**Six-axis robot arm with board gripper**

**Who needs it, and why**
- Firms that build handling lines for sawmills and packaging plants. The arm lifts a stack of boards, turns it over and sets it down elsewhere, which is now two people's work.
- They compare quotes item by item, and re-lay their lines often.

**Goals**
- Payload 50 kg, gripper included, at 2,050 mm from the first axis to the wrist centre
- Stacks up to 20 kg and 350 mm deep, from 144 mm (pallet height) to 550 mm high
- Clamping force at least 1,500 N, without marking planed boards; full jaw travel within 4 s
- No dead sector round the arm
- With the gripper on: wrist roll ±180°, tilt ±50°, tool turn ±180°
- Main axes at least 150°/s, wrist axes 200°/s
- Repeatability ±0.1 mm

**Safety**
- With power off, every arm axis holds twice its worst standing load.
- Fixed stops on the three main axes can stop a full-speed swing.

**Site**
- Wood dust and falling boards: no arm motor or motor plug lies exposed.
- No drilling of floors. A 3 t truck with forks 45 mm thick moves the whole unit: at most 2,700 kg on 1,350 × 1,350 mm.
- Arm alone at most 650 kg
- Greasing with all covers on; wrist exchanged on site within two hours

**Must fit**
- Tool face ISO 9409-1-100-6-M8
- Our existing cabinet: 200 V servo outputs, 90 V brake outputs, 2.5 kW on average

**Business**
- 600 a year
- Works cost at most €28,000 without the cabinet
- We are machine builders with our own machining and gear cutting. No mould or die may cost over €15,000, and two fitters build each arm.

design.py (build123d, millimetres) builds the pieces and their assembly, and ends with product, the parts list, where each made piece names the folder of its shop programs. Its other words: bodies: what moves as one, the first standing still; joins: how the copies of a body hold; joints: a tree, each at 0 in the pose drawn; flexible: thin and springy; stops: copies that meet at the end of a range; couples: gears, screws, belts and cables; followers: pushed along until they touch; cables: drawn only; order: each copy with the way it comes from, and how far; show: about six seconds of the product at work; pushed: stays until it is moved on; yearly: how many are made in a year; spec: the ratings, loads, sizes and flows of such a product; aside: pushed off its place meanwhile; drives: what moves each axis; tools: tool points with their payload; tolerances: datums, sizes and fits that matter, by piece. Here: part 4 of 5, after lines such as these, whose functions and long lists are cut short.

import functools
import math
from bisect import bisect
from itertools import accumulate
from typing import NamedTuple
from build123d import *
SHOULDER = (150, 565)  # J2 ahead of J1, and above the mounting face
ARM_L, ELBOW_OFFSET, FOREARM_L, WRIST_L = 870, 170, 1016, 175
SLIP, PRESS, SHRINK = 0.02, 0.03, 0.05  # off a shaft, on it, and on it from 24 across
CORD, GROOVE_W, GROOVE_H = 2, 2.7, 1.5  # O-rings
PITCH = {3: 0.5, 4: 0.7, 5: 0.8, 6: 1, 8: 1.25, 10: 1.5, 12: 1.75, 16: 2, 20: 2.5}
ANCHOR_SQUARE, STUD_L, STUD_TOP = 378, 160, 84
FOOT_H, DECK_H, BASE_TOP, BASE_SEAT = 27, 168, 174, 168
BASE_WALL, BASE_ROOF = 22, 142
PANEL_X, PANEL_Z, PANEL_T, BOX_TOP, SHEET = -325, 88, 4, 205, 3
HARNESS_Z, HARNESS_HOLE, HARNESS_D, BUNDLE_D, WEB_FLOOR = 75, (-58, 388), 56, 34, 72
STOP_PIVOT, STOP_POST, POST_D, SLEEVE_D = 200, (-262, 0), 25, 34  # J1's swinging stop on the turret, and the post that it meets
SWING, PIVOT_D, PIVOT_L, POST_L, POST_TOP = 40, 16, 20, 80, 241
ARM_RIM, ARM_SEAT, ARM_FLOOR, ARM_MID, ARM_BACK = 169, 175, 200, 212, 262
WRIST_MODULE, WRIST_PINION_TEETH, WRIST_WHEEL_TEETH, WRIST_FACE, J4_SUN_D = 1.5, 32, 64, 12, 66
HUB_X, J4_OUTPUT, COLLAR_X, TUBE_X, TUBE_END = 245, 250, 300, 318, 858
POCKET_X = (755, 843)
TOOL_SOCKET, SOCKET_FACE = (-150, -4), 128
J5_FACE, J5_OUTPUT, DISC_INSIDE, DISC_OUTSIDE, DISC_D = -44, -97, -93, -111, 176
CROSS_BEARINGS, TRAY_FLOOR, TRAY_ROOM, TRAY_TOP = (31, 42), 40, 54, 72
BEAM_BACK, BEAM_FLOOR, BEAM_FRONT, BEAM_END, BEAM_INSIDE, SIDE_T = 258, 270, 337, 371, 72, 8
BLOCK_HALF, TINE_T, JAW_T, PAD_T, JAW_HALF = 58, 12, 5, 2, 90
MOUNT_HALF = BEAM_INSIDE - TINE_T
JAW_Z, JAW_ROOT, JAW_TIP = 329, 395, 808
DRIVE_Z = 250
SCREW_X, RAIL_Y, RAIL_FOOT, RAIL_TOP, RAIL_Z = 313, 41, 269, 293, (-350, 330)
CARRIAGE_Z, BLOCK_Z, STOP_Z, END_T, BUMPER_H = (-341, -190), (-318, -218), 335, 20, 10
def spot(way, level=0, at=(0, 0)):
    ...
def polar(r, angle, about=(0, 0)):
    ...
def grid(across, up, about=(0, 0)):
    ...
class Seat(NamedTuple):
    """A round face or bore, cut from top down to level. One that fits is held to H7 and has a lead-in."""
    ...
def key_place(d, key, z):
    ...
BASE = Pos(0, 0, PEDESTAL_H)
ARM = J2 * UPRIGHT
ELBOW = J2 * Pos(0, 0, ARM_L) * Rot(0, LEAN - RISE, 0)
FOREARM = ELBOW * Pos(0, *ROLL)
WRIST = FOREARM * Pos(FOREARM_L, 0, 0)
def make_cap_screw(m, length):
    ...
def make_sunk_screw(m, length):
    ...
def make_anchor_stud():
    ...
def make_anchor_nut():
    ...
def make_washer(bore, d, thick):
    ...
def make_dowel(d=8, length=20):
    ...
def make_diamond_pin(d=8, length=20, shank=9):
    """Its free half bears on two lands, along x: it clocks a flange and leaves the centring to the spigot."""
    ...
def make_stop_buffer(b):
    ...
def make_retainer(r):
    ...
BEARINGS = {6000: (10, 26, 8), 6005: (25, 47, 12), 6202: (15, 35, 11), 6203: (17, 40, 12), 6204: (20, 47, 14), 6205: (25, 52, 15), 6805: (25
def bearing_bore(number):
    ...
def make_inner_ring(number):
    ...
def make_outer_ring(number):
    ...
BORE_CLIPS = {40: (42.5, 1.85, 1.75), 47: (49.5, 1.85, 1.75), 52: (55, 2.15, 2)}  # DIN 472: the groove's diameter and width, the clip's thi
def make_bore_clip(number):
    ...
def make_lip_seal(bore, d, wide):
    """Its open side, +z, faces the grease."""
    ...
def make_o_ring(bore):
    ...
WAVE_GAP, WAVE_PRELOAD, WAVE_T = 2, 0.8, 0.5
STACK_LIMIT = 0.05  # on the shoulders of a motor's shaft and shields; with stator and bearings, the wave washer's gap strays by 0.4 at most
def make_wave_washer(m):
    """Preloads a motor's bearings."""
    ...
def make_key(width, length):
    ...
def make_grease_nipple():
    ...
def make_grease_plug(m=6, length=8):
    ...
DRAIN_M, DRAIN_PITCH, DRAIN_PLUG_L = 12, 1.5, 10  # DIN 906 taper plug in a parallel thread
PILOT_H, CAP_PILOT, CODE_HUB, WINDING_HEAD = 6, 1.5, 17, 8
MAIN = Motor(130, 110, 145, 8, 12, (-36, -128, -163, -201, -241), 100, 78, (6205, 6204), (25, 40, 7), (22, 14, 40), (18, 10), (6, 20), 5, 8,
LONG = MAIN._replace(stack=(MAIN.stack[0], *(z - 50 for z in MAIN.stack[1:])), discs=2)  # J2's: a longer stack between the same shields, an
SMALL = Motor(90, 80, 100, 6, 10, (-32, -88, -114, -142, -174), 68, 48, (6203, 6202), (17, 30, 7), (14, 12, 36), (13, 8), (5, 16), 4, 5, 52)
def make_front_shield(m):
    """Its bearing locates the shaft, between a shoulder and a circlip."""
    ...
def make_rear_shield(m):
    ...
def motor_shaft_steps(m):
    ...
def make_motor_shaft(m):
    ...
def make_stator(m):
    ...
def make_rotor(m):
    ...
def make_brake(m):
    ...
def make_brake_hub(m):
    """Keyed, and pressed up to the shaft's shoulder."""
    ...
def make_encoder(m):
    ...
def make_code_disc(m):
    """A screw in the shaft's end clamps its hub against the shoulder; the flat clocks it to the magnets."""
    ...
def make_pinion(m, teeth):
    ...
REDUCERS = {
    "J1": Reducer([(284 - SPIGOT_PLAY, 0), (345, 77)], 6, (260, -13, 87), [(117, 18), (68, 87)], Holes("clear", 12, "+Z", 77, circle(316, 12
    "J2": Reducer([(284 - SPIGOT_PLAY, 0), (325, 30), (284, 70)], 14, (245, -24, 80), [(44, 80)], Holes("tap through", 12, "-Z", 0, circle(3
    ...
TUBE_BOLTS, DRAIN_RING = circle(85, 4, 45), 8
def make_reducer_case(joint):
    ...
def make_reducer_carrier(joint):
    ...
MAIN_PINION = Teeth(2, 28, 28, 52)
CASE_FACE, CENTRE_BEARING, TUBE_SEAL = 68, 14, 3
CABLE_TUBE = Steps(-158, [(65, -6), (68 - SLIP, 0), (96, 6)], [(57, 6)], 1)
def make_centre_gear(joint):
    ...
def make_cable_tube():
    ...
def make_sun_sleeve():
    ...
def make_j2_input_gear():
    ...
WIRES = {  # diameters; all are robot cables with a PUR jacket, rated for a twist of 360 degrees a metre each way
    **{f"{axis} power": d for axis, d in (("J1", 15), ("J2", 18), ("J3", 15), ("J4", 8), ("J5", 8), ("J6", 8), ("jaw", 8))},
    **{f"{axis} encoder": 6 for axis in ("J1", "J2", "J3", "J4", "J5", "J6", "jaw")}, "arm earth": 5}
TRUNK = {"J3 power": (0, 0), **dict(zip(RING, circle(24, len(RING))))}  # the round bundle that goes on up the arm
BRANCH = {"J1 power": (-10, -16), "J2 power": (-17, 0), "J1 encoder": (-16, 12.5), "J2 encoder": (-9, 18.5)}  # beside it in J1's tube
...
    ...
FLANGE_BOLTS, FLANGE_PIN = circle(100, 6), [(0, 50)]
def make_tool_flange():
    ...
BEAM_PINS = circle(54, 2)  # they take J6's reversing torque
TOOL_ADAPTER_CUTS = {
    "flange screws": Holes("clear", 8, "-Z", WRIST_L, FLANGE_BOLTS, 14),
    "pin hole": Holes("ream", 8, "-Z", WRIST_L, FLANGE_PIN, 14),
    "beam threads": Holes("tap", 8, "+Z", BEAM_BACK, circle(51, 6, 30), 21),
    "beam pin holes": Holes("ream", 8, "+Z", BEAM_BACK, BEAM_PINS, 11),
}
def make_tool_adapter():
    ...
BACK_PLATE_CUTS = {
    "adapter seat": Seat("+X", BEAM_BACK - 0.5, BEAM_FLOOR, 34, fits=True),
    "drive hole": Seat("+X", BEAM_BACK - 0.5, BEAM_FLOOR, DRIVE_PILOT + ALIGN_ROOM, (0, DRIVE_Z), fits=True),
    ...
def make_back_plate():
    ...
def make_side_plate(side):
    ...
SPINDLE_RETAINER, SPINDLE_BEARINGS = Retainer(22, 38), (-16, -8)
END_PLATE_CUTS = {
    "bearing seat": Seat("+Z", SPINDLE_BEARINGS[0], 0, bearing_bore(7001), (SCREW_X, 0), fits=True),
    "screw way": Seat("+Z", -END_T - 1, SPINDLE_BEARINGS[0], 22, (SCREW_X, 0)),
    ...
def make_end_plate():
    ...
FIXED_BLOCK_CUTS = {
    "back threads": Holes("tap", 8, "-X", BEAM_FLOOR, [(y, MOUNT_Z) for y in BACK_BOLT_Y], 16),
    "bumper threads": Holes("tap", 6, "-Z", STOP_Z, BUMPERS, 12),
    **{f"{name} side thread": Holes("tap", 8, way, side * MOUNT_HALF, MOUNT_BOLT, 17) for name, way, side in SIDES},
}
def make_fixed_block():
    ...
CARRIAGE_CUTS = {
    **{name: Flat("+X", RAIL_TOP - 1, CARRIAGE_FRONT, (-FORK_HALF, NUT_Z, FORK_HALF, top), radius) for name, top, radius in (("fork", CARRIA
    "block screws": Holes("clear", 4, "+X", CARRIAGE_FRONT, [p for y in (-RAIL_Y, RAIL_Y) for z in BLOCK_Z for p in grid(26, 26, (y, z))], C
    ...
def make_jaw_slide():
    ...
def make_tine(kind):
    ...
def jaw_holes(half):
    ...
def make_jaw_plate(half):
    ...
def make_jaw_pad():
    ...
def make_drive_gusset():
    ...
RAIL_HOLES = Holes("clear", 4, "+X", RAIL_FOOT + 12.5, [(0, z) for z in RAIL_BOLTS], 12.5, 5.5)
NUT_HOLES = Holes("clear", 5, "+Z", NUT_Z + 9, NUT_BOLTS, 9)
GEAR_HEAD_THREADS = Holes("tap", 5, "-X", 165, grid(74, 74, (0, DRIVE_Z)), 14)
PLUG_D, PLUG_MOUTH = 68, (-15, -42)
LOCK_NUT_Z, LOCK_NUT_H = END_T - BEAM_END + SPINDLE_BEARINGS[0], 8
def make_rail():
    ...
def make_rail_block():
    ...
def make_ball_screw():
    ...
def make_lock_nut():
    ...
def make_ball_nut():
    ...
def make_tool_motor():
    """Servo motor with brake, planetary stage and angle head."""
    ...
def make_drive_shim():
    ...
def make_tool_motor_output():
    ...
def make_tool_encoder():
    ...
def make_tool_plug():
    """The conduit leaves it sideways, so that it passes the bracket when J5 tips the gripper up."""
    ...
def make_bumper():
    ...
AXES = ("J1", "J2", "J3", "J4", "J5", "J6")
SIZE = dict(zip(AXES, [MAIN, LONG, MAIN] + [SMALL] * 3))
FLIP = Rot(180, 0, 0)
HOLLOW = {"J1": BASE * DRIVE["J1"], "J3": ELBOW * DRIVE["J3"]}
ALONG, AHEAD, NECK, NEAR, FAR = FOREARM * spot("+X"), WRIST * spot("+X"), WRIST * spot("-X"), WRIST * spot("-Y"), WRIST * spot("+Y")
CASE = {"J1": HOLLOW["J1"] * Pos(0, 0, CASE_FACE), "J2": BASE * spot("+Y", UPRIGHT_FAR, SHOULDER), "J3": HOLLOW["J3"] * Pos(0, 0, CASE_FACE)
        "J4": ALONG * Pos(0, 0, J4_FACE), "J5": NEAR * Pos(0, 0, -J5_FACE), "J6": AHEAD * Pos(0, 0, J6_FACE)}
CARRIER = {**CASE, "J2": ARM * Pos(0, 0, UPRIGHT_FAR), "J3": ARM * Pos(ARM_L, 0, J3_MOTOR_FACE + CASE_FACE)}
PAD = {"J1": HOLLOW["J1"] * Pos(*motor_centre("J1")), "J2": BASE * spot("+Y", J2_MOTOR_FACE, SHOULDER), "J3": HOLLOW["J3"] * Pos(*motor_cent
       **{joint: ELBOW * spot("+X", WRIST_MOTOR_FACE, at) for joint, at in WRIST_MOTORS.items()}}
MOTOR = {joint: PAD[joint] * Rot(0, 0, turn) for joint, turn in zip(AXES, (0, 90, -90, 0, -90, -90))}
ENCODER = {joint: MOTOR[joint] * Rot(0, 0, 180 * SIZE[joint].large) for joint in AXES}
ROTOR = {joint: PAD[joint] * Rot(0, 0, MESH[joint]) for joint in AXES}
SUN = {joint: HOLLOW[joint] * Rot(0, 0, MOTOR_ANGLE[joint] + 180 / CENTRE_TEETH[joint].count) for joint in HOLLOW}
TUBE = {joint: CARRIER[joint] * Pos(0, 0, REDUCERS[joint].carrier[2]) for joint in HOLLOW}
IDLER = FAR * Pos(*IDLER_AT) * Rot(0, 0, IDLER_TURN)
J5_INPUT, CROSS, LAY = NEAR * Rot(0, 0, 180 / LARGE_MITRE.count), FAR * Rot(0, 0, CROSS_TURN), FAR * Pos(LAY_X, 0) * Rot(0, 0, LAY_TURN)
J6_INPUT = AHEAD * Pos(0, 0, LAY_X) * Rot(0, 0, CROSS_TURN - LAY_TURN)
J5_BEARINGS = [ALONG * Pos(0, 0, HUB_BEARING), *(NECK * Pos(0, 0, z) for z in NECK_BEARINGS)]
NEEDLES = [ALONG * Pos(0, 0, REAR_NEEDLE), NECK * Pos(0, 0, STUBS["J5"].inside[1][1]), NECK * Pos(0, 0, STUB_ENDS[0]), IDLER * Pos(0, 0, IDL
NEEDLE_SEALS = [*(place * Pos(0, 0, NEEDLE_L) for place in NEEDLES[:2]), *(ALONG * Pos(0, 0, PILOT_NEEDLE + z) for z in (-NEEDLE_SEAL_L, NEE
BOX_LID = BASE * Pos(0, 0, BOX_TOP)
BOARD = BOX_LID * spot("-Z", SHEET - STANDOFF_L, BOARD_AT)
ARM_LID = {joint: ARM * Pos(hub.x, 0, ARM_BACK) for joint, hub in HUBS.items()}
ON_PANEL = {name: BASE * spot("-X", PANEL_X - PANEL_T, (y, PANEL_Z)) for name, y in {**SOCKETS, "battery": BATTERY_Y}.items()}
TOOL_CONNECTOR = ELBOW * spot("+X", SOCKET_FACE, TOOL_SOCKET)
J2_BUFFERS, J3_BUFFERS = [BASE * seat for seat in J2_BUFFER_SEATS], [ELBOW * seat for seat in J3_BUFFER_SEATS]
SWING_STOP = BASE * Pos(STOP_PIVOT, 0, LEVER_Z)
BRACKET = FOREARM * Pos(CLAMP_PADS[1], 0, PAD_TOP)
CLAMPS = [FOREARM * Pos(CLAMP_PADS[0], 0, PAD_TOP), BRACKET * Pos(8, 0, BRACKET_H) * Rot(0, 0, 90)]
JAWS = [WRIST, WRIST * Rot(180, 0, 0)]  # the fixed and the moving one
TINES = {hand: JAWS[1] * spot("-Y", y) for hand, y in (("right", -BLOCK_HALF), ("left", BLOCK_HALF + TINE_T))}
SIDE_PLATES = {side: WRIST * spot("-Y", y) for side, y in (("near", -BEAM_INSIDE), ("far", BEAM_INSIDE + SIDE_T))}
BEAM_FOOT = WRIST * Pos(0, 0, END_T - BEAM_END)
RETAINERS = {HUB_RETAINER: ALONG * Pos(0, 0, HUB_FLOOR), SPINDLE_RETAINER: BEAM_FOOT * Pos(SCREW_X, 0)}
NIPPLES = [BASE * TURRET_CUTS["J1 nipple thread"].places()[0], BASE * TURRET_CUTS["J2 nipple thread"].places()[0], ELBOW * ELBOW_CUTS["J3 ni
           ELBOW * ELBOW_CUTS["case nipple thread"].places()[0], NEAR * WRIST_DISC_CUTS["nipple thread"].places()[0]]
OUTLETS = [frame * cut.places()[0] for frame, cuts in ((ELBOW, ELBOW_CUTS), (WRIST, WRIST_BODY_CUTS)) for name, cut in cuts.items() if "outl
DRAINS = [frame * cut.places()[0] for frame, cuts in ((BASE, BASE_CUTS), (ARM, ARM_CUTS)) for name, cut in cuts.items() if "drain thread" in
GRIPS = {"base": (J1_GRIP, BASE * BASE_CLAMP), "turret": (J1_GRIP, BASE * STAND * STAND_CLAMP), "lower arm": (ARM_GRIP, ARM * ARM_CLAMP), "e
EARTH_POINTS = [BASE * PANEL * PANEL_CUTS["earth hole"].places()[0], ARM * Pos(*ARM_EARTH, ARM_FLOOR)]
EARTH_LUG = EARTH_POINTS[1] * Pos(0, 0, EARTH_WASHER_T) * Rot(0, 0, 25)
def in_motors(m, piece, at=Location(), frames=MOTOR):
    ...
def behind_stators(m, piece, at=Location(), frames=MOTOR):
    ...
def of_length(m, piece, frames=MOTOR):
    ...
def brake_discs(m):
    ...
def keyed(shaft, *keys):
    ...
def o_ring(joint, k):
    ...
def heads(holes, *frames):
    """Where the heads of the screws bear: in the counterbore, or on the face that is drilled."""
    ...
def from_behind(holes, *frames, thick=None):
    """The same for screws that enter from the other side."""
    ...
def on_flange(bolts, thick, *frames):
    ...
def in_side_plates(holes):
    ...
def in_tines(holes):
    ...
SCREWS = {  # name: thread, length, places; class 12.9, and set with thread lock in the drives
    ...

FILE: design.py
    "Shoulder cover screw": (6, 16, from_behind(SHOULDER_COVER_CUTS["screw holes"], BASE * SLOPE)),
    "Arm lid screw": (6, 12, [p for joint in HUBS for p in heads(arm_lid_holes(joint), ARM_LID[joint])]),
    "Elbow cover screw": (6, 20, from_behind(ELBOW_COVER_CUTS["screw holes"], ELBOW, thick=10)),
    "Chin screw": (6, 25, heads(ELBOW_CUTS["chin screw"], ELBOW)),
    "Tool connector screw": (4, 12, on_flange(grid(32, 70), 4, TOOL_CONNECTOR)),
    "Collar screw": (8, 35, from_behind(FOREARM_CUTS["collar screws"], FOREARM, thick=TUBE_X - COLLAR_X)),
    "Neck screw": (8, 30, from_behind(FOREARM_CUTS["wrist screws"], FOREARM, thick=TUBE_END - POCKET_X[1])),
    "Clamp screw": (5, 10, heads(CLAMP_HOLES, CLAMPS[1])),
    "Bracket screw": (5, 12, heads(BRACKET_CUTS["foot holes"], BRACKET) + heads(CLAMP_HOLES, CLAMPS[0])),
    "Wrist disc screw": (8, 25, heads(WRIST_DISC_CUTS["body screws"], NEAR)),
    "Gear case screw": (6, 30, heads(GEAR_CASE_CUTS["screw holes"], FAR)),
    "Gear lid screw": (4, 12, heads(GEAR_LID_HOLES, FAR * Pos(0, 0, TRAY_TOP))),
    "Adapter screw": (8, 25, from_behind(TOOL_ADAPTER_CUTS["flange screws"], AHEAD)),
    "Rail screw": (4, 16, heads(RAIL_HOLES, *(WRIST * Pos(0, y, 0) for y in (-RAIL_Y, RAIL_Y)))),
    "Tool motor screw": (5, 16, heads(BACK_PLATE_CUTS["drive screws"], WRIST)),
    "Gear head screw": (5, 12, heads(GEAR_HEAD_THREADS, WRIST)),
    "Jaw block screw": (8, 25, from_behind(BACK_PLATE_CUTS["jaw block screws"], WRIST)),
    "Side plate screw": (5, 16, in_side_plates("screw holes")),
    "Slide screw": (4, 45, heads(CARRIAGE_CUTS["block screws"], WRIST)),
    "Nut flange screw": (5, 20, heads(NUT_HOLES, WRIST)),
}
SUNK_SCREWS = {
    "Tine screw": (8, 25, in_tines("screw holes")),
    "Fixed tine screw": (8, 20, in_side_plates("tine screws")),
    "Mount screw": (8, 35, in_side_plates("mount screw")),
    "Beam screw": (8, 30, heads(BACK_PLATE_CUTS["adapter screws"], WRIST)),
    "Jaw plate screw": (5, 16, [p for jaw, half in zip(JAWS, (MOUNT_HALF, BLOCK_HALF)) for p in heads(jaw_holes(half), jaw * spot("-Z", JAW_Z))]),
}


def screws(name):
    m, length, places = {**SCREWS, **SUNK_SCREWS}[name]
    return [place * (make_cap_screw if name in SCREWS else make_sunk_screw)(m, length) for place in places]


# ================================================================ harness
def at(frame, *xyz):
    return (frame * Pos(*xyz)).position


def way(frame, *xyz):
    return at(frame, *(xyz or (0, 0, 1))) - frame.position


def run(link, frame, points, radius, side=Vector(), slot=(0, 0)):
    """Stations of a cable along a polyline with round bends; slot is its place in the bundle."""
    points, stations = [at(frame, *p) for p in points], []
    note = lambda p, heading, side: stations.append([link, p + side * slot[0] + heading.cross(side) * slot[1], heading])
    note(points[0], (points[1] - points[0]).normalized(), side)
    for before, corner, after in zip(points, points[1:], points[2:]):
        into, out = (corner - before).normalized(), (after - corner).normalized()
        angle, pivot = into.get_angle(out), Axis((0, 0, 0), into.cross(out))
        spoke = into.cross(pivot.direction) * radius
        centre = corner - into * radius * math.tan(math.radians(angle / 2)) - spoke
        for turn in (0, angle / 2, angle):
            note(centre + spoke.rotate(pivot, turn), into.rotate(pivot, turn), side.rotate(pivot, turn))
        side = side.rotate(pivot, angle)
    note(points[-1], (points[-1] - points[-2]).normalized(), side)
    return stations


# Each joint's twist is shared out over the free length between two grips:
#   J1's 180 degrees each way over 0.98 m, from the base's clamp up the tube and through an arch under the shoulder cover to the web bush
#     (J1's and J2's own cables: 0.79 m or more, through a second arch to the turret's clamp);
#   J2's 113 over 0.69 m, from the web bush to the lower arm's clamp; J3's 135 over 1.04 m, from there to the elbow's clamp.
# The grips are closed with the joints in the middle of their ranges, so no cable twists by more than 230 degrees a metre.
ARCH_Z, ARM_RUN_Z = 612, ARM_CLAMP.position.Z + ARM_GRIP.high
BASE_RUN = [(BASE_GRIP_X - 12, 0, HARNESS_Z), (0, 0, HARNESS_Z), (0, 0, BASE_ROOF)]
LEGS = {  # of the trunk: link, frame, corners, radius of the bends
    "base": ("base", BASE * Pos(0, TRUNK_Y), BASE_RUN, 65),
    "arch": ("turret", BASE, [(0, TRUNK_Y, 550), (0, TRUNK_Y, ARCH_Z), (-135, -5, ARCH_Z), (HARNESS_HOLE[0], -12, HARNESS_HOLE[1]), (HARNESS_HOLE[0], WEB_FLOOR - 24, HARNESS_HOLE[1])], 56),
    "loop": ("turret", BASE, [*((HARNESS_HOLE[0], y, HARNESS_HOLE[1]) for y in (WEB_FLOOR + 4, 365)), *((SHOULDER[0], y, SHOULDER[1]) for y in (365, 305))], 56),
    "hub": ("lower arm", ARM, [(0, 0, ARM_RUN_Z + 47), (0, 0, ARM_RUN_Z), (*polar(ARM_GRIP_R + 12, ARM_GRIP_ANGLE), ARM_RUN_Z)], 45),
    "arm": ("lower arm", ARM, [*((*p, ARM_RUN_Z - 2) for p in (polar(100, ARM_GRIP_ANGLE), polar(160, ARM_GRIP_ANGLE), (450, 40), (620, 0), (ARM_L, 0))), (ARM_L, 0, ARM_SEAT)], 46),
    "elbow": ("elbow", ELBOW, [(0, ELBOW_GRIP_Y + y, 0) for y in (12, -12)], 0),
}
LANES = {  # where a wrist motor's cable rises beside the J4 motor (y), turns back (z) and crosses behind the motors (x)
    "J4 power": (-68, 120, -88), "J4 encoder": (-80, 94, -124), "J5 power": (-100, 132, -88), "J5 encoder": (-92, 86, -124), "J6 power": (-114, 98, -116), "J6 encoder": (-62, 160, -108)}
CONDUIT = [  # link, place on the forearm, heading; the coil's 0.8 m is the slack for J5 and J6
    ("forearm", (370, 0, 88), (1, 0, 0)), ("forearm", (520, 0, 88), (1, 0, 0)), ("forearm", (668, 48, 84), (3, 3, 0)), ("forearm", (730, 96, 128), (2, 0, 5)),
    ("forearm", (736, 24, 184), (0, -1, 0)), ("forearm", (736, -24, 184), (0, -1, 0)), ("forearm", (830, -190, 128), (5, -4, 0)), ("forearm", (915, -260, 154), (5, -3, 4)),
    ("wrist", (946, -280, 222), (0, 0, 1)), ("wrist", (902, -236, 278), (-4, 4, 0)), ("wrist", (868, -168, 250), (0, 4, -2)), ("tool", (940, -100, 238), (4, 1, 0)),
    ("tool", (FOREARM_L + PLUG_MOUTH[0], PLUG_MOUTH[1], DRIVE_Z), (0, 1, 0)),
]
DRESS = [  # the gripper's power, encoder and earth leads: diameter, finish, height at the plug, and the corners of a loop that is long enough for a whole turn of J4 each way
    (8, "black rubber", 15, [(275, -150, 11), (316, 112, -18), (358, 102, 16), (300, -60, 50)]),
    (6, "black rubber", -13, [(245, -150, -17), (318, 104, -56), (368, 94, -18), (308, -66, 46)]),
    (3, "grey plastic", 8, [(240, -150, 4), (296, 112, -36), (346, 120, -28), (315, -70, 44)]),
]


def conduit():
    return [[link, at(FOREARM, *place), way(FOREARM, *heading).normalized()] for link, place, heading in CONDUIT]


def backup_lead(plug, end):
    """From a plug of the backup board to the battery box or to the encoder socket."""
    x, y, z = at(BASE.inverse() * BOARD, *BOARD_PLUGS[plug], BOARD_HOLES.depth)
    return run("base", BASE, [(x, y, z), (x, y, 160), (x, *end[1:]), end], 15)


def tool_lead(y, end):
    """The tool motor's own power and brake leads, from its plug's cap over its back."""
    top = DRIVE_Z + 38
    return run("tool", WRIST, [(28, y, top), (34, y, top + 45), (125, y, top + 80), (end, y, top + 48), (end, y, top)], 45)


@functools.cache
def trunk(slot=(0, 0)):
    """The stations of one place in the trunk, leg by leg."""
    legs, side = {}, Vector(0, 1, 0)
    for name, leg in LEGS.items():
        legs[name] = run(*leg, side, slot)
        side = run(*leg, side, (1, 0))[-1][1] - run(*leg)[-1][1]
    return legs


def on_trunk(leg, past):
    """The trunk's frame, so far past the end of a leg."""
    (_, middle, heading), (_, beside, _) = trunk()[leg][-1], trunk((1, 0))[leg][-1]
    return Plane(middle + heading * past, x_dir=beside - middle, z_dir=heading).location


def go_on(stations, frame, ahead, points, radius):
    """Leads a cable on from its last station: so far straight ahead, then round the corners."""
    link, last, heading = stations[-1]
    return stations + run(link, frame, [*(at(frame.inverse(), *p) for p in (last, last + heading * ahead)), *points], radius)[1:]


def motor_lead(joint):
    """Through the rear shield: from a large motor's plug to its brake, from a small one's to its winding."""
    m = SIZE[joint]
    ends = m.stack[2] if m.large else m.stack[3] + 2, m.stack[1]
    return run("turret" if joint in ("J1", "J2") else "elbow", MOTOR[joint], [(*m.lead_hole(z, 0).at[0], z) for z in ends], 0)


def from_socket(wire):
    """A cable's first station, at its contacts in the base's panel; the earth lead's is the power socket's earth terminal."""
    u, v = (TRUNK | BRANCH)[wire]
    socket = "encoder" if "encoder" in wire else "wrist power" if WIRES[wire] == 8 else "power"
    place = {"J1 power": (9, -22), "J2 power": (7, -4), "J3 power": (9, 14), "arm earth": (12, 27)}.get(wire, (0.8 * u, 1.2 * v - 4))
    return [["base", at(BASE, PANEL_X - PANEL_T + 14, SOCKETS[socket] + place[0], PANEL_Z + place[1]), Vector(1, 0, 0)]]


def motor_plug(wire, frame):
    axis, kind = wire[:2], "encoder" in wire
    return tuple((frame.inverse() * (MOTOR, ENCODER)[kind][axis] * SIZE[axis].plugs[kind].location).position)


def branch_cable(wire):
    """From the base's socket up the tube, over the arch and down through the turret's clamp to the J1 or the J2 motor."""
    (u, v), (x, y, z), radius = BRANCH[wire], motor_plug(wire, BASE), max(3 * WIRES[wire], 24)
    down = tuple(Vector(TURRET_GRIP[:2]) + Vector(TURRET_SLOTS[wire]))[:2]
    top, below = ARCH_Z - 24 * ("J1" in wire), TURRET_GRIP[2] - 12
    low = z if wire == "J1 power" else below - radius - 2
    bends = {"J1 power": [], "J2 power": [(x, y, low)], "J1 encoder": [(-30, y - 36, low), (x, y - 36, z)], "J2 encoder": [(down[0], y, low), (down[0], y, z)]}[wire]
    through = from_socket(wire) + run("base", BASE, BASE_RUN, 65, Vector(0, 1, 0), (u, v)) + run("turret", BASE, [(-v, u, 540), (-v, u, top), (*down, top), (*down, below)], radius)
    return go_on(through, BASE, below - low, [*bends, (x, y, z)], radius)


def trunk_cable(wire):
    """From the base's socket along the trunk to the lower arm's earth screw, a motor at the elbow or the tool's socket."""
    legs = list(trunk(TRUNK[wire]).values())
    if wire == "arm earth":
        return go_on(sum(legs[:4], from_socket(wire)), EARTH_LUG, 20, [(95, -8, 31), (28, 0, LUG_BARREL[2]), (LUG_BARREL[1], 0, LUG_BARREL[2])], 15)
    through = sum(legs, from_socket(wire))
    u, start, v = at(ELBOW.inverse(), *through[-1][1])
    if "jaw" in wire:
        y, z = TOOL_SOCKET[0], TOOL_SOCKET[1] + (-7 if "power" in wire else 7)
        return go_on(through, ELBOW, start - y, [(80, y, z), (SOCKET_FACE - 14, y, z)], 38)
    x, y, z = plug = motor_plug(wire, ELBOW)
    if wire == "J3 encoder":
        return go_on(through, ELBOW, start - y, [plug], 24)
    if wire == "J3 power":
        return go_on(through, ELBOW, start + 80, [(u, -80, 145), (x, y, 145), plug], 45)
    lane, high, back = LANES[wire]
    return go_on(through, ELBOW, start - lane, [(u, lane, high), (back, lane, high), (back, y, z), plug], 24)


def dress_cable(k):
    """From the plug under the elbow in a loop, round the collar and through the conduit to the tool."""
    (y, z), (*_, high, loop), collar = TOOL_SOCKET, DRESS[k], 226 + 8 * k
    return run("elbow", ELBOW, [(SOCKET_FACE + 89, y, z + high), *loop, (collar, -98, 140), (collar, -96, 200)], 24) + conduit()


if __name__ == "__main__":
    assembly = Compound(children=[
        make_pedestal(),  # Pedestal-1
        *[Pos(*p) * make_sole() for p in SOLES],  # Rubber sole
        BASE * make_base(),  # Base-1
        *[place * make_washer(21, 37, 3) for place in on_flange(ANCHORS, FOOT_H, BASE)],  # Anchor washer
        *[place * make_anchor_stud() for place in on_flange(ANCHORS, STUD_TOP, BASE)],  # Anchor stud
        *[place * make_anchor_nut() for place in on_flange(ANCHORS, FOOT_H + 3, BASE)],  # Anchor nut
        BASE * PANEL * make_connector_panel(),  # Connector panel-1
        ON_PANEL["power"] * make_socket(83),  # Power socket-1
        ON_PANEL["encoder"] * make_socket(83),  # Encoder socket-1
        ON_PANEL["wrist power"] * make_socket(83),  # Wrist power socket-1
        *[place * make_washer(6.4, 11, EARTH_WASHER_T) for place in EARTH_POINTS],  # Earth washer
        EARTH_LUG * make_earth_lug(),  # Earth lug-1
        BASE * STAND * make_harness_bracket(),  # Harness bracket-1
        GRIPS["base"][1] * make_harness_clamp(J1_GRIP),  # Base harness clamp-1
        GRIPS["base"][1] * make_harness_cap(J1_GRIP),  # Base harness cap-1
        BASE * spot("+X", BASE_GRIP_X, (0, HARNESS_Z)) * make_harness_insert(J1_GRIP, BASE_SLOTS),  # Base harness insert-1
        GRIPS["turret"][1] * make_harness_clamp(J1_GRIP),  # Turret harness clamp-1
        GRIPS["turret"][1] * make_harness_cap(J1_GRIP),  # Turret harness cap-1
        BASE * Pos(*TURRET_GRIP) * make_harness_insert(J1_GRIP, TURRET_SLOTS),  # Turret harness insert-1
        GRIPS["lower arm"][1] * make_harness_clamp(ARM_GRIP),  # Lower arm harness clamp-1
        GRIPS["lower arm"][1] * make_harness_cap(ARM_GRIP),  # Lower arm harness cap-1
        on_trunk("hub", -12) * make_harness_insert(ARM_GRIP, TRUNK),  # Lower arm harness insert-1
        GRIPS["elbow"][1] * make_harness_clamp(ELBOW_GRIP),  # Elbow harness clamp-1
        GRIPS["elbow"][1] * make_harness_cap(ELBOW_GRIP),  # Elbow harness cap-1
        on_trunk("elbow", -12) * make_harness_insert(ELBOW_GRIP, TRUNK),  # Elbow harness insert-1
        on_trunk("arch", 24) * make_web_bush(),  # Web bush-1
        ON_PANEL["battery"] * make_battery_box(),  # Battery box-1
        BOX_LID * make_box_lid(),  # Box lid-1
        BASE * Pos(*STOP_POST, POST_TOP - POST_L) * make_dowel(POST_D, POST_L),  # Stop post-1
        BASE * Pos(*STOP_POST) * make_post_sleeve(),  # Post buffer-1
        *[BOX_LID * spot("-Z", SHEET, p) * make_washer(3, 4.2, STANDOFF_L) for p in STANDOFFS],  # Standoff
        BOARD * make_backup_board(),  # Backup board-1
        BASE * make_turret(),  # Turret-1
        BASE * make_shoulder_housing(),  # Shoulder housing-1
        BASE * SLOPE * make_shoulder_cover(),  # Shoulder cover-1
        SWING_STOP * make_swing_stop(),  # Swing stop-1
        SWING_STOP * spot("-Z", PIVOT_L) * make_stop_pivot(),  # Stop pivot-1
        *[place * make_stop_buffer(J2_BUFFER) for place in J2_BUFFERS],  # Stop buffer
        ELBOW * make_stop_block(),  # Stop block-1
        *[ELBOW * spot("+Y", STOP_PAD - STOP_PIN_L / 2, p) * make_dowel(STOP_PIN_D + PRESS, STOP_PIN_L) for p in STOP_BLOCK_PINS],  # Stop block pin
        *[place * make_stop_buffer(J3_BUFFER) for place in J3_BUFFERS],  # J3 stop buffer
        ARM * make_lower_arm(),  # Lower arm-1
        ARM_LID["J2"] * make_arm_lid("J2"),  # Shoulder lid-1
        ARM_LID["J3"] * make_arm_lid("J3"),  # Elbow lid-1
        ARM_LID["J2"] * make_grommet(),  # Grommet-1
        ELBOW * make_elbow_housing(),  # Elbow housing-1
        ELBOW * make_elbow_cover(),  # Elbow cover-1
        TOOL_CONNECTOR * make_socket(70, 45),  # Tool connector-1
        ALONG * make_forearm_hub(),  # Forearm hub-1
        FOREARM * make_forearm(),  # Forearm-1
        ALONG * Pos(*COLLAR_PIN[0], COLLAR_X - 10) * make_diamond_pin(),  # Collar pin-1
        ALONG * Pos(*NECK_PIN[0], TUBE_END + 10) * FLIP * make_diamond_pin(),  # Neck pin-1
        BRACKET * make_conduit_bracket(),  # Conduit bracket-1
        *[place * make_conduit_clamp() for place in CLAMPS],  # Conduit clamp
        WRIST * make_wrist_housing(),  # Wrist housing-1
        WRIST * make_wrist_body(),  # Wrist body-1
        NEAR * make_wrist_disc(),  # Wrist disc-1
        NEAR * Pos(*DISC_PIN[0], -DISC_INSIDE - 10) * make_dowel(),  # Wrist pin-1
        FAR * make_wrist_gear_case(),  # Wrist gear case-1
        *[FAR * Pos(*p, TRAY_FLOOR - 10) * make_dowel() for p in TRAY_PINS],  # Gear case pin
        FAR * Pos(0, 0, TRAY_TOP) * make_wrist_gear_lid(),  # Wrist gear lid-1
        FAR * Pos(0, 0, TRAY_FLOOR + 4) * make_lip_seal(45, 62, 8),  # Wrist seal-1
        AHEAD * make_tool_flange(),  # Tool flange-1
        *[place * make_grease_nipple() for place in NIPPLES],  # Grease nipple
        *[place * make_grease_plug() for place in OUTLETS],  # Grease plug
        *[place * make_grease_plug(DRAIN_M, DRAIN_PLUG_L) for place in DRAINS],  # Drain plug
        *[CARRIER[joint] * Pos(*polar(*r.drain), r.o_rings[1][1]) * make_o_ring(DRAIN_RING) for joint, r in REDUCERS.items() if r.drain],  # Drain O-ring

        CASE["J1"] * make_reducer_case("J1"),  # J1 reducer case-1
        CASE["J2"] * make_reducer_case("J2"),  # J2 reducer case-1
        CASE["J3"] * make_reducer_case("J3"),  # J3 reducer case-1
        CASE["J4"] * make_reducer_case("J4"),  # J4 reducer case-1
        CASE["J5"] * make_reducer_case("J5"),  # J5 reducer case-1
        CASE["J6"] * make_reducer_case("J6"),  # J6 reducer case-1
        CARRIER["J1"] * make_reducer_carrier("J1"),  # J1 reducer carrier-1
        CARRIER["J2"] * make_reducer_carrier("J2"),  # J2 reducer carrier-1
        CARRIER["J3"] * make_reducer_carrier("J3"),  # J3 reducer carrier-1
        CARRIER["J4"] * make_reducer_carrier("J4"),  # J4 reducer carrier-1
        CARRIER["J5"] * make_reducer_carrier("J5"),  # J5 reducer carrier-1
        CARRIER["J6"] * make_reducer_carrier("J6"),  # J6 reducer carrier-1
        o_ring("J1", 0),  # J1 case O-ring-1
        o_ring("J2", 0),  # J2 case O-ring-1
        o_ring("J3", 0),  # J3 case O-ring-1
        o_ring("J4", 0),  # J4 case O-ring-1
        o_ring("J5", 0),  # J5 case O-ring-1
        o_ring("J6", 0),  # J6 case O-ring-1
        o_ring("J1", 1),  # J1 carrier O-ring-1
        o_ring("J2", 1),  # J2 carrier O-ring-1
        o_ring("J3", 1),  # J3 carrier O-ring-1
        o_ring("J4", 1),  # J4 carrier O-ring-1
        o_ring("J5", 1),  # J5 carrier O-ring-1
        o_ring("J6", 1),  # J6 carrier O-ring-1
        SUN["J1"] * make_sun_sleeve(),  # J1 reducer input-1
        ROTOR["J2"] * make_j2_input_gear(),  # J2 reducer input-1
        SUN["J3"] * make_sun_sleeve(),  # J3 reducer input-1
        ALONG * make_j4_sun_sleeve(),  # J4 reducer input-1
        J5_INPUT * make_input_shaft(LARGE_MITRE, 88),  # J5 reducer input-1
        J6_INPUT * make_input_shaft(SMALL_MITRE, 62),  # J6 reducer input-1
        SUN["J1"] * make_centre_gear("J1"),  # J1 centre gear-1
        SUN["J3"] * make_centre_gear("J3"),  # J3 centre gear-1
        *[SUN[joint] * Pos(0, 0, CENTRE_BEARING) * make_inner_ring(6816) for joint in HOLLOW],  # Centre bearing inner ring
        *[SUN[joint] * Pos(0, 0, CENTRE_BEARING) * make_outer_ring(6816) for joint in HOLLOW],  # Centre bearing outer ring
        *[TUBE[joint] * make_cable_tube() for joint in HOLLOW],  # Cable tube
        *[TUBE[joint] * end * make_harness_sleeve() for joint in HOLLOW for end in (spot("+Z", CABLE_TUBE.outside[-1][1]), spot("-Z", CABLE_TUBE.start))],  # Harness sleeve
        *[HOLLOW[joint] * Pos(0, 0, TUBE_SEAL) * make_lip_seal(65, 90, 10) for joint in HOLLOW],  # Tube seal

        *in_motors(MAIN, make_front_shield(MAIN)),  # Main front shield
        *of_length(MAIN, make_stator(MAIN)),  # Main stator
        *behind_stators(MAIN, make_rear_shield(MAIN)),  # Main rear shield
        *of_length(MAIN, make_brake(MAIN)),  # Main brake
        *behind_stators(MAIN, make_encoder(MAIN), frames=ENCODER),  # Main encoder
        *in_motors(MAIN, make_lip_seal(*MAIN.seal), Pos(0, 0, -3)),  # Main shaft seal
        *in_motors(MAIN, make_outer_ring(MAIN.bearings[0]), Pos(0, 0, MAIN.seats[0])),  # Main front bearing outer ring
        *in_motors(MAIN, make_inner_ring(MAIN.bearings[0]), Pos(0, 0, MAIN.seats[0])),  # Main front bearing inner ring
        *in_motors(MAIN, make_bore_clip(MAIN.bearings[0]), Pos(0, 0, MAIN.seats[0])),  # Main shield circlip
        *behind_stators(MAIN, make_outer_ring(MAIN.bearings[1]), Pos(0, 0, MAIN.seats[1])),  # Main rear bearing outer ring
        *behind_stators(MAIN, make_inner_ring(MAIN.bearings[1]), Pos(0, 0, MAIN.seats[1])),  # Main rear bearing inner ring
        *in_motors(MAIN, make_o_ring(MAIN.pilot), Pos(0, 0, GROOVE_H / 2)),  # Main pilot O-ring
        *behind_stators(MAIN, make_wave_washer(MAIN), Pos(0, 0, MAIN.seats[1] - WAVE_GAP - WAVE_PRELOAD / 2)),  # Main wave washer
        *of_length(MAIN, make_motor_shaft(MAIN), frames=ROTOR),  # Main motor shaft
        *of_length(MAIN, make_rotor(MAIN), frames=ROTOR),  # Main rotor
        *of_length(MAIN, make_brake_hub(MAIN), frames=ROTOR),  # Main brake hub
        *brake_discs(MAIN),  # Main brake disc
        *behind_stators(MAIN, make_code_disc(MAIN), frames=ROTOR),  # Main encoder disc
        *in_motors(MAIN, make_key(*MAIN.key), key_place(*MAIN.keys[0]), ROTOR),  # Main pinion key
        *behind_stators(MAIN, make_key(*MAIN.key), key_place(*MAIN.keys[1]), ROTOR),  # Main tail key
        *in_motors(MAIN, make_washer(*MAIN.washer), Pos(0, 0, MAIN.nose[2] + 1), ROTOR),  # Main end washer
        MOTOR["J2"] * make_stator(LONG),  # J2 stator-1
        ROTOR["J2"] * make_rotor(LONG),  # J2 rotor-1
        ROTOR["J2"] * make_motor_shaft(LONG),  # J2 motor shaft-1
        MOTOR["J2"] * make_brake(LONG),  # J2 brake-1
        ROTOR["J2"] * make_brake_hub(LONG),  # J2 brake hub-1
        *brake_discs(LONG),  # J2 brake disc
        *in_motors(SMALL, make_front_shield(SMALL)),  # Wrist front shield
        *of_length(SMALL, make_stator(SMALL)),  # Wrist stator
        *behind_stators(SMALL, make_rear_shield(SMALL)),  # Wrist rear shield
        *of_length(SMALL, make_brake(SMALL)),  # Wrist brake
        *behind_stators(SMALL, make_encoder(SMALL), frames=ENCODER),  # Wrist encoder
        *in_motors(SMALL, make_lip_seal(*SMALL.seal), Pos(0, 0, -3)),  # Wrist shaft seal
        *in_motors(SMALL, make_outer_ring(SMALL.bearings[0]), Pos(0, 0, SMALL.seats[0])),  # Wrist front bearing outer ring
        *in_motors(SMALL, make_inner_ring(SMALL.bearings[0]), Pos(0, 0, SMALL.seats[0])),  # Wrist front bearing inner ring
        *in_motors(SMALL, make_bore_clip(SMALL.bearings[0]), Pos(0, 0, SMALL.seats[0])),  # Wrist shield circlip
        *behind_stators(SMALL, make_outer_ring(SMALL.bearings[1]), Pos(0, 0, SMALL.seats[1])),  # Wrist rear bearing outer ring
        *behind_stators(SMALL, make_inner_ring(SMALL.bearings[1]), Pos(0, 0, SMALL.seats[1])),  # Wrist rear bearing inner ring

        *in_motors(SMALL, make_o_ring(SMALL.pilot), Pos(0, 0, GROOVE_H / 2)),  # Wrist pilot O-ring
        *behind_stators(SMALL, make_wave_washer(SMALL), Pos(0, 0, SMALL.seats[1] - WAVE_GAP - WAVE_PRELOAD / 2)),  # Wrist wave washer
        *of_length(SMALL, make_motor_shaft(SMALL), frames=ROTOR),  # Wrist motor shaft
        *of_length(SMALL, make_rotor(SMALL), frames=ROTOR),  # Wrist rotor
        *of_length(SMALL, make_brake_hub(SMALL), frames=ROTOR),  # Wrist brake hub
        *brake_discs(SMALL),  # Wrist brake disc
        *behind_stators(SMALL, make_code_disc(SMALL), frames=ROTOR),  # Wrist encoder disc
        *in_motors(SMALL, make_key(*SMALL.key), key_place(*SMALL.keys[0]), ROTOR),  # Wrist pinion key
        *behind_stators(SMALL, make_key(*SMALL.key), key_place(*SMALL.keys[1]), ROTOR),  # Wrist tail key
        *in_motors(SMALL, make_washer(*SMALL.washer), Pos(0, 0, SMALL.nose[2] + 1), ROTOR),  # Wrist end washer
        *[ROTOR[joint] * make_pinion(MAIN, MAIN_PINION) for joint in HOLLOW],  # Main pinion
        ROTOR["J4"] * make_pinion(SMALL, WRIST_PINIONS["J4"]),  # J4 pinion-1
        ROTOR["J5"] * make_pinion(SMALL, WRIST_PINIONS["J5"]),  # J5 pinion-1
        ROTOR["J6"] * make_pinion(SMALL, WRIST_PINIONS["J6"]),  # J6 pinion-1

        ALONG * make_wrist_wheel("J4"),  # J4 gear-1
        ALONG * make_wrist_wheel("J5"),  # J5 gear-1
        ALONG * make_wrist_wheel("J6"),  # J6 gear-1
        ALONG * make_j5_shaft(),  # J5 shaft-1
        ALONG * make_j6_shaft(),  # J6 shaft-1
        NECK * make_stub_shaft("J5"),  # J5 stub shaft-1
        NECK * make_stub_shaft("J6"),  # J6 stub shaft-1
        NECK * make_j5_coupling(),  # J5 coupling-1
        NECK * make_neck_cartridge(),  # Neck cartridge-1
        NECK * Pos(0, 0, -SHIM_FACE) * make_cartridge_shim(),  # Cartridge shim-1
        NECK * Pos(0, 0, NECK_SEAL + SEAL_W) * FLIP * make_lip_seal(30, 42, SEAL_W),  # Neck seal-1
        ALONG * Pos(0, 0, HUB_SEAL + SEAL_W) * FLIP * make_lip_seal(25, 40, SEAL_W),  # Hub seal-1
        RETAINERS[HUB_RETAINER] * make_retainer(HUB_RETAINER),  # Hub retainer-1
        *[ALONG * Pos(0, 0, z) * make_circlip() for z in (HUB_BEARING - CIRCLIP_T, HUB_FLOOR)],  # Circlip
        ALONG * Pos(0, 0, WRIST_WHEELS["J6"].z1) * make_washer(12.1, 32, 2.5),  # Gear thrust washer-1
        NECK * Pos(0, 0, LARGE_MITRE.back) * make_washer(25.1, 32, NECK_BEARINGS[0] - LARGE_MITRE.back),  # Mitre spacer-1
        NECK * Pos(0, 0, NECK_SPACERS) * make_washer(25.1, 31, NECK_BEARINGS[1] - NECK_SPACERS),  # Inner neck spacer-1
        NECK * Pos(0, 0, NECK_SPACERS) * make_washer(41, 46.9, NECK_BEARINGS[1] - NECK_SPACERS),  # Outer neck spacer-1
        *[shaft * Pos(0, 0, z) * make_washer(12.1, 22, THRUST_T) for shaft, z in ((NECK, SMALL_MITRE.back), (NECK, STUB_ENDS[1]), (IDLER, TRAY_ROOM), (IDLER, IDLER_GEAR.z1))],  # Thrust washer
        *keyed(ALONG, SHAFT_KEYS["J5"]) + keyed(NECK, *STUB_KEYS["J5"]),  # J5 key
        *keyed(ALONG, SHAFT_KEYS["J6"]) + keyed(NECK, *STUB_KEYS["J6"]) + keyed(CROSS, MITRE_KEY) + keyed(LAY, MITRE_KEY),  # J6 key
        *[place * make_inner_ring(6005) for place in J5_BEARINGS],  # J5 bearing inner ring
        *[place * make_outer_ring(6005) for place in J5_BEARINGS],  # J5 bearing outer ring
        NECK * Pos(0, 0, NECK_BEARINGS[0]) * make_bore_clip(6005),  # Cartridge circlip-1
        ALONG * Pos(0, 0, WHEEL_BEARING) * make_inner_ring(6805),  # J5 wheel bearing inner ring-1
        ALONG * Pos(0, 0, WHEEL_BEARING) * make_outer_ring(6805),  # J5 wheel bearing outer ring-1
        ALONG * Pos(0, 0, J6_SHAFT.start) * make_inner_ring(6000),  # J6 bearing inner ring-1
        ALONG * Pos(0, 0, J6_SHAFT.start) * make_outer_ring(6000),  # J6 bearing outer ring-1
        *[place * make_washer(12.05, 16 + PRESS, NEEDLE_L) for place in NEEDLES],  # Needle bearing
        ALONG * Pos(0, 0, PILOT_NEEDLE) * make_washer(12.05, 16 + PRESS, NEEDLE_L),  # Pilot needle bearing-1
        *[place * make_washer(12, 16 + PRESS, NEEDLE_SEAL_L) for place in NEEDLE_SEALS],  # Needle seal
        *[place * make_mitre_gear(LARGE_MITRE) for place in (NECK, J5_INPUT)],  # J5 mitre gear
        *[place * make_mitre_gear(SMALL_MITRE) for place in (NECK, CROSS, LAY, J6_INPUT)],  # J6 mitre gear
        *[shaft * make_gear_shaft() for shaft in (CROSS, LAY)],  # Transfer gear shaft
        IDLER * make_idler_gear(),  # Idler gear-1
        IDLER * Pos(0, 0, IDLER_PIN_Z) * make_dowel(12, IDLER_PIN_L),  # Idler pin-1
        *[shaft * Pos(0, 0, TRANSFER.z1) * make_washer(12, 24, SHIM_T) for shaft in (CROSS, LAY)],  # Shim pack
        *[shaft * Pos(0, 0, TRANSFER.z1 + SHIM_T) * make_washer(12, 26, 3) for shaft in (CROSS, LAY)],  # Thrust bearing
        *[shaft * Pos(0, 0, y) * make_inner_ring(6202) for shaft in (CROSS, LAY) for y in CROSS_BEARINGS],  # Transfer bearing inner ring
        *[shaft * Pos(0, 0, y) * make_outer_ring(6202) for shaft in (CROSS, LAY) for y in CROSS_BEARINGS],  # Transfer bearing outer ring

        AHEAD * Pos(*FLANGE_PIN[0], WRIST_L - 10) * make_dowel(),  # Flange pin-1
        AHEAD * make_tool_adapter(),  # Tool adapter-1
        *[AHEAD * Pos(*p, BEAM_BACK - 10) * make_dowel() for p in BEAM_PINS],  # Beam pin
        WRIST * make_back_plate(),  # Back plate-1
        SIDE_PLATES["near"] * make_side_plate("near"),  # Near side plate-1
        SIDE_PLATES["far"] * make_side_plate("far"),  # Far side plate-1
        BEAM_FOOT * make_end_plate(),  # End plate-1
        *[place * FLIP * make_dowel() for place in in_side_plates("end pin")],  # End plate pin
        *[place * make_bumper() for place in heads(END_PLATE_CUTS["bumper threads"], BEAM_FOOT) + heads(FIXED_BLOCK_CUTS["bumper threads"], WRIST)],  # Bumper
        *[BEAM_FOOT * Pos(SCREW_X, 0, z) * make_inner_ring(7001) for z in SPINDLE_BEARINGS],  # Spindle bearing inner ring
        *[BEAM_FOOT * Pos(SCREW_X, 0, z) * make_outer_ring(7001) for z in SPINDLE_BEARINGS],  # Spindle bearing outer ring
        RETAINERS[SPINDLE_RETAINER] * make_retainer(SPINDLE_RETAINER),  # Spindle retainer-1
        WRIST * Pos(SCREW_X, 0, LOCK_NUT_Z) * make_lock_nut(),  # Spindle lock nut-1
        *[WRIST * Pos(0, y, 0) * make_rail() for y in (-RAIL_Y, RAIL_Y)],  # Guide rail
        *[WRIST * Pos(0, y, z) * make_rail_block() for y in (-RAIL_Y, RAIL_Y) for z in BLOCK_Z],  # Guide block
        WRIST * Pos(SCREW_X, 0, 0) * make_ball_screw(),  # Ball screw-1
        WRIST * make_ball_nut(),  # Ball nut-1
        WRIST * make_jaw_slide(),  # Jaw slide-1
        WRIST * make_fixed_block(),  # Fixed jaw mount-1
        TINES["right"] * make_tine("right"),  # Right tine-1
        TINES["left"] * make_tine("left"),  # Left tine-1
        *[WRIST * spot("-Y", y) * make_tine("fixed") for y in (-MOUNT_HALF, BEAM_INSIDE)],  # Fixed tine
        *[place * FLIP * make_dowel(10) for place in in_side_plates("tine pins") + [mouth * Pos(0, 0, -2) for mouth in in_tines("pin holes")]],  # Tine pin
        JAWS[0] * spot("-Z", JAW_Z) * make_jaw_plate(MOUNT_HALF),  # Fixed jaw plate-1
        JAWS[1] * spot("-Z", JAW_Z) * make_jaw_plate(BLOCK_HALF),  # Jaw plate-1
        *[jaw * spot("-Z", JAW_Z - JAW_T) * make_jaw_pad() for jaw in JAWS],  # Jaw pad
        WRIST * spot("-Y", TINE_T / 2) * make_drive_gusset(),  # Drive gusset-1
        WRIST * make_tool_motor(),  # Tool motor-1
        WRIST * make_drive_shim(),  # Drive shim-1
        WRIST * Pos(SCREW_X, 0, 0) * make_tool_motor_output(),  # Tool motor output-1
        WRIST * make_tool_encoder(),  # Tool encoder-1
        WRIST * Pos(0, 0, DRIVE_Z) * make_tool_plug(),  # Tool motor plug-1

        *screws("Main motor screw"),  # Main motor screw
        *screws("Main tie screw"),  # Main tie screw
        *screws("Main shaft end screw"),  # Main shaft end screw
        *screws("Wrist motor screw"),  # Wrist motor screw
        *screws("Wrist tie screw"),  # Wrist tie screw
        *screws("Wrist shaft end screw"),  # Wrist shaft end screw
        *screws("J1 case screw"),  # J1 case screw
        *screws("J3 case screw"),  # J3 case screw
        *screws("J4 case screw"),  # J4 case screw
        *screws("J5 case screw"),  # J5 case screw
        *screws("J6 case screw"),  # J6 case screw
        *screws("Encoder screw"),  # Encoder screw
        *screws("J2 case screw"),  # J2 case screw
        *screws("J1 carrier screw"),  # J1 carrier screw
        *screws("J2 carrier screw"),  # J2 carrier screw
        *screws("J3 carrier screw"),  # J3 carrier screw
        *screws("J4 carrier screw"),  # J4 carrier screw
        *screws("J5 carrier screw"),  # J5 carrier screw
        *screws("J6 carrier screw"),  # J6 carrier screw
        *screws("Centre gear screw"),  # Centre gear screw
        *screws("J4 gear screw"),  # J4 gear screw
        *screws("Cable tube screw"),  # Cable tube screw
        *screws("Panel screw"),  # Panel screw
        *screws("Earth screw"),  # Earth screw
        *screws("Harness clamp screw"),  # Harness clamp screw
        *screws("Harness cap screw"),  # Harness cap screw
        *screws("Harness bracket screw"),  # Harness bracket screw
        *screws("Arm earth screw"),  # Arm earth screw
        *screws("Box lid screw"),  # Box lid screw
        *screws("Socket screw"),  # Socket screw
        *screws("Board screw"),  # Board screw
        *screws("Buffer screw"),  # Buffer screw
        *screws("Shoulder housing screw"),  # Shoulder housing screw
        *screws("Shoulder cover screw"),  # Shoulder cover screw
        *screws("Arm lid screw"),  # Arm lid screw
        *screws("Elbow cover screw"),  # Elbow cover screw
        *screws("Chin screw"),  # Chin screw
        *screws("Tool connector screw"),  # Tool connector screw
        *screws("Collar screw"),  # Collar screw
        *screws("Neck screw"),  # Neck screw
        *screws("Clamp screw"),  # Clamp screw
        *screws("Bracket screw"),  # Bracket screw
        *screws("Wrist disc screw"),  # Wrist disc screw
        *screws("Gear case screw"),  # Gear case screw
        *screws("Gear lid screw"),  # Gear lid screw
        *screws("Adapter screw"),  # Adapter screw
        *screws("Rail screw"),  # Rail screw
        *screws("Tool motor screw"),  # Tool motor screw
        *screws("Gear head screw"),  # Gear head screw
        *screws("Jaw block screw"),  # Jaw block screw
        *screws("Side plate screw"),  # Side plate screw
        *screws("Slide screw"),  # Slide screw
        *screws("Nut flange screw"),  # Nut flange screw
        *screws("Tine screw"),  # Tine screw
        *screws("Fixed tine screw"),  # Fixed tine screw
        *screws("Mount screw"),  # Mount screw
        *screws("J2 tie screw"),  # J2 tie screw
        *screws("Code disc screw"),  # Code disc screw
        *screws("J3 buffer screw"),  # J3 buffer screw
        *screws("Stop block screw"),  # Stop block screw
        *screws("Stop foot screw"),  # Stop foot screw
        *screws("Cartridge screw"),  # Cartridge screw
        *screws("Retainer screw"),  # Retainer screw
        *screws("Beam screw"),  # Beam screw
        *screws("Jaw plate screw"),  # Jaw plate screw
    ])


# ================================================================ product
def copies(name, *numbers):
    return [f"{name}-{n}" for n in numbers]


def lot(name, share=1, of=1):
    """All the screws of a name, or one share of them."""
    count = len({**SCREWS, **SUNK_SCREWS}[name][2]) // of
    return copies(name, *range((share - 1) * count + 1, share * count + 1))


def ones(*names):
    return [f"{name}-1" for name in names]


def rings(name, n=1):
    return [f"{name} bearing inner ring-{n}", f"{name} bearing outer ring-{n}"]


def reducer(joint):
    return ones(*(f"{joint} reducer {part}" for part in ("case", "carrier", "input")))


def sealed(joint, part):
    return ones(f"{joint} reducer {part}", f"{joint} {part} O-ring") + ([f"Drain O-ring-{joint[1]}"] if part == "carrier" and REDUCERS[joint].drain else [])


def of_motor(joint, *parts):
    """J2's motor has a stator, a rotor, a shaft and a brake of its own."""
    k = AXES.index(joint)
    own = {"J2": "J2 {}-1", "J3": "Main {}-2"}.get(joint)
    named = [own.format(part) if own and part.startswith(("stator", "rotor", "motor shaft", "brake")) else f"{('Main', 'Wrist')[k // 3]} {part}-{k % 3 + 1}" for part in parts]
    return named + ["J2 brake disc-2"] * ("J2 brake disc-1" in named)


def motor_lot(joint, screw):
    k = AXES.index(joint)
    if screw in ("encoder", "code disc"):
        return lot(f"{screw.capitalize()} screw", k + 1, 6)
    if screw == "tie" and SIZE[joint].large:
        return lot("J2 tie screw") if joint == "J2" else lot("Main tie screw", k // 2 + 1, 2)
    return lot(f"{('Main', 'Wrist')[k // 3]} {screw} screw", k % 3 + 1, 3)


PINION = dict(zip(AXES, ["Main pinion-1", "J2 reducer input-1", "Main pinion-2", *ones("J4 pinion", "J5 pinion", "J6 pinion")]))


def stator_side(*joints):
    fixed = ("front shield", "stator", "rear shield", "brake", "encoder", "shaft seal", "front bearing outer ring", "rear bearing outer ring", "shield circlip", "wave washer", "pilot O-ring")
    return [copy for j in joints for copy in of_motor(j, *fixed) + motor_lot(j, "motor") + motor_lot(j, "tie") + motor_lot(j, "encoder")]


def rotor_side(joint):
    return [*of_motor(joint, "motor shaft", "rotor", "brake hub", "brake disc", "encoder disc", "pinion key", "tail key", "end washer", "shaft end screw",
                      "front bearing inner ring", "rear bearing inner ring"), *motor_lot(joint, "code disc"), PINION[joint]]


def grip_parts(link):
    """Saddle, cap and insert, then the foot's and the cap's screws."""
    n = list(GRIPS).index(link) + 1
    return [*ones(*(f"{link.capitalize()} harness {part}" for part in ("clamp", "cap", "insert"))), *lot("Harness clamp screw", n, len(GRIPS)), *lot("Harness cap screw", n, len(GRIPS))]


def pressed(name, shaft, *numbers):
    return [[rings(name, n)[0], shaft, "press"] for n in numbers]


def motor_joins(joint):
    pairs = [("front bearing inner ring", "motor shaft"), ("rear bearing inner ring", "motor shaft"), ("rotor", "motor shaft"), ("brake hub", "motor shaft"), ("shaft seal", "front shield")]
    return [[*of_motor(joint, *pair), "press"] for pair in pairs]


def put(what, heading, travel=60):
    return {"put": [what] if isinstance(what, str) else what, "from": heading, "travel": travel}


def reducer_build(joint):
    out = way(CASE[joint])
    return {"put": reducer(joint)[:2 if joint == "J2" else 3]}, put(f"{joint} case O-ring-1", -out), put(sealed(joint, "carrier")[1:], out)


def motor_build(joint):
    out, part = way(PAD[joint]), functools.partial(of_motor, joint)
    return {"group": f"{joint} motor", "steps": [
        {"put": part("motor shaft")}, put(part("rotor"), -out, 220),
        put(part("rear bearing inner ring", "rear bearing outer ring"), -out, 90),
        {"group": f"{joint} front shield", "steps": [  # a sleeve through the seal's bore presses it on by the inner ring
            {"put": part("front shield")}, put(part("front bearing inner ring", "front bearing outer ring"), -out), put(part("shield circlip"), -out)]},
        put(f"@{joint} front shield", out, 100), put(part("shaft seal"), out), put(part("stator"), -out, 220), put(part("wave washer"), -out, 90), put(part("rear shield"), -out, 110),
        put(part("pinion key", "tail key"), way(ROTOR[joint], 1, 0, 0), 80), put(part("brake", "brake hub", "brake disc"), -out, 70), put(motor_lot(joint, "tie"), -out, 200),
        put(part("encoder disc"), -out), put(motor_lot(joint, "code disc"), -out), put(part("encoder"), -out), put(motor_lot(joint, "encoder"), -out),
        put(PINION[joint], out), put(part("end washer"), out, 70), put(part("shaft end screw"), out, 80), put(part("pilot O-ring"), out, 90)]}


def grip_build(link, travel):
    (saddle, cap, insert, *fixings), out = grip_parts(link), way(GRIPS[link][1])
    return [put(what, out, travel) for what in (saddle, fixings[:2], insert, cap, fixings[2:])]


def hinge(name, on, moves, frame, span=None):
    return {"name": name, "type": "hinge", "on": on, "moves": moves, "at": frame.position, "axis": way(frame), **({"range": span} if span else {})}


def couple(follows, drive, ratio, wheel, driver, **more):
    return {"follows": follows, "drive": drive, "ratio": ratio, "between": [wheel, driver], **more}


def made(material, finish, *names):
    return {name: {"folder": name.lower().replace(" ", "_"), "material": material, "finish": finish} for name in names}


def bought(name, finish, material, grams=None, *threads):
    return {"bought": name, "finish": finish, "material": material, **({"grams": grams} if grams else {}), **({"threads": [t for holes in threads for t in holes.threads()]} if threads else {})}


def limits(cuts, position):
    """Every bore that fits is held to H7 over the size as drawn, a bearing's to H6 and a spigot to h7, and to a zone of position, which sets the gears' centres."""
    fits = {name: cut for name, cut in cuts.items() if isinstance(cut, Seat) and cut.fits and (name.endswith("seat") or cut.spigot)}
    return {"general": "ISO 2768-mK", "features": [{"at": at(cut.places()[0], 0, 0, abs(cut.top - cut.level) / 2), "d": cut.spigot or cut.d,
                                                    "size": "h7" if cut.spigot else "H6" if "bearing" in name else "H7", "position": position, "ra": 1.6} for name, cut in fits.items()]}


def turned_limits(*seats, stack=()):
    """Seats are (diameter, z, fit). stack: faces (diameter, z) that are held to the first of them."""
    faces = [[0, d / 2, z] for d, z in stack]
    return {"general": "ISO 2768-mK", **({"datums": faces[:1]} if faces else {}),
            "features": [*({"at": [0, 0, z], "d": d, "size": size} for d, z, size in seats), *({"at": p, "place": STACK_LIMIT} for p in faces[1:])]}


def shield_limits(name, m):
    front, rear = map(bearing_bore, m.bearings)
    return {
        f"{name} front shield": turned_limits((m.pilot - SLIP, PILOT_H / 2, "h7"), (front, m.seats[0] + 5, "H6"), (m.seal[1], 0, "H8"), (m.register, m.stack[0] + 2, "H7"),
                                              stack=[(m.body - 4, m.stack[0]), (front - 4, -6)]),
        f"{name} rear shield": turned_limits((rear, m.seats[1] + 5, "H7"), (m.register, m.stack[1] - 2, "H7"), (m.register - SLIP, m.stack[2] - 1, "h7"),
                                             stack=[(m.body - 4, m.stack[1]), (rear - 3, m.seats[1] - WAVE_GAP), (m.body - 4, m.stack[2])]),
    }


def motor_shaft_limits(m):
    code, hub, rear, front, *_ = (z for _, z in motor_shaft_steps(m).outside)
    return turned_limits(stack=[(m.core - 2, front), (m.core - 2, rear), (m.tail[0] + 0.8, hub), (m.tail[1] + 2, code)])


def fine_thread(male, z0, z1):
    return {"threads": [{"male": male, "d": 12, "pitch": 1, "from": [0, 0, z0], "to": [0, 0, z1]}]}


def stud(m, length, fine=0):
    return {"threads": [{"male": True, "d": m, "pitch": fine or PITCH[m], "from": [0, 0, 0], "to": [0, 0, -length]}]}


def stack_pieces(name, m, rating, brake, grams):
    motor, tie = f"frameless AC servo motor {rating}, with PTC thermal protector, stack faced to 0.1", SCREWS[f"{name} tie screw"][:2]
    stop = f"spring-applied {'twin-disc ' * (m.discs > 1)}brake {brake} N m, 90 V DC"
    return {f"{name} stator": bought(motor, BLACK, "steel", grams[0]), f"{name} rotor": bought(motor, "steel", "steel", grams[1]),
            f"{name} brake": bought(stop, BLACK, "steel", grams[2], m.encoder_holes("tap", m.stack[3], 7)),
            f"{name} brake hub": bought(stop, "steel", "steel", grams[3]), f"{name} brake disc": bought(stop, "steel", "steel", grams[4]),
            f"{name} tie screw": {**bought("socket-head motor tie bolt M{}x{}".format(*tie), "blackened steel", "steel"), **stud(*tie)}}


def grip_pieces(link, g):
    clamp = f"split stand-off cable clamp {g.bore}, {g.high} high, with brass thread inserts"
    return (bought(clamp, "black plastic", "PA6-GF30", None, g.cap_threads), bought(clamp, "black plastic", "PA6-GF30"),
            bought(f"slit multi-cable insert for cable clamp {g.bore}, punched for the {link}'s cables", "black rubber", "rubber NBR"))


def bore_clip(number):
    d = bearing_bore(number)
    return {**bought(f"circlip DIN 472 {d}x{BORE_CLIPS[d][2]}", "blackened steel", "spring steel"), "flexible": True}


def motor_pieces(name, m, grams):
    encoder, key = f"absolute encoder kit {m.cap} mm, 20 bit, 5 V", bought("parallel key DIN 6885 A {0}x{0}x{1}".format(*m.key), "steel", "steel")
    return {
        f"{name} encoder": bought(encoder, RED, "PBT-GF30", grams[0]), f"{name} encoder disc": bought(encoder, "steel", "aluminium", grams[1]),
        f"{name} shield circlip": bore_clip(m.bearings[0]),
        f"{name} shaft seal": bought("radial shaft seal {}x{}x{} FKM".format(*m.seal), "black rubber", "rubber FKM", 8),
        f"{name} wave washer": {**bought(f"bearing preload wave spring washer {BEARINGS[m.bearings[1]][1]}", "steel", "spring steel"), "flexible": True},
        f"{name} pilot O-ring": {"bought": f"ORING {m.pilot}x{CORD}"},
        f"{name} pinion key": key, f"{name} tail key": key,
        f"{name} end washer": bought("shaft end washer {}x{}x{}".format(*m.washer), "blackened steel", "steel"),
    }


BLUE, GREY, BLACK, RED = "#123f94 paint", "#4b4e4b paint", "#17181a paint", "#b3261e plastic"
RATIO = {"J1": 34.86, "J2": 139, "J3": 36.75, "J4": 36.57, "J5": 41, "J6": 41}
REDUCER_UNITS = {  # size, and grams of case, carrier and input
    "J1": ("of RV-200C size", 21000, 32700, 1900), "J2": ("of RV-380N size", 11000, 32800, 265), "J3": ("of size 260, hollow, rated 1420 N m,", 8000, 12800, 1900),
    "J4": ("of size 176, hollow, on tapered rollers for 2000 N m of tilt,", 3900, 5500, 500), "J5": ("of RV-25N size", 1500, 2050, 250), "J6": ("of RV-25N size", 2000, 2100, 50)}
BEARING_USE = {"Centre": 6816, "Main front": MAIN.bearings[0], "Main rear": MAIN.bearings[1], "Wrist front": SMALL.bearings[0], "Wrist rear": SMALL.bearings[1],
               "J5": 6005, "J5 wheel": 6805, "J6": 6000, "Transfer": 6202}
WRIST_STAGE = WRIST_WHEEL_TEETH / WRIST_PINION_TEETH
X, Y, Z = Vector(1, 0, 0), Vector(0, 1, 0), Vector(0, 0, 1)
FORE, UP = way(ALONG), way(WRIST)
UNDER_BLOCKS = lot("Rail screw", 1, 2)[:3] + lot("Rail screw", 2, 2)[:3]
TOOL_LIMITS = {"J4": [-180, 180], "J5": [-50, 50], "J6": [-180, 180]}  # what this gripper's conduit and motor allow at any turn of J6

product = {
    "name": "Six-axis industrial robot arm with board gripper",
    "yearly": 600,
    "pieces": {
        **made("ductile iron", GREY, "Base"),
        **made("ductile iron", BLUE, "Turret", "Lower arm", "Wrist housing", "Wrist body"),
        **made("aluminium A356", BLUE, "Shoulder housing", "Shoulder cover", "Elbow housing", "Elbow cover", "Forearm"),
        **made("aluminium 6061-T6", BLUE, "Forearm hub", "Wrist gear case"),
        **made("aluminium 7075-T6", BLUE, "Stop block"),
        **made("aluminium 6061-T6", BLACK, "Main front shield", "Main rear shield", "Wrist front shield", "Wrist rear shield", "Drive gusset"),
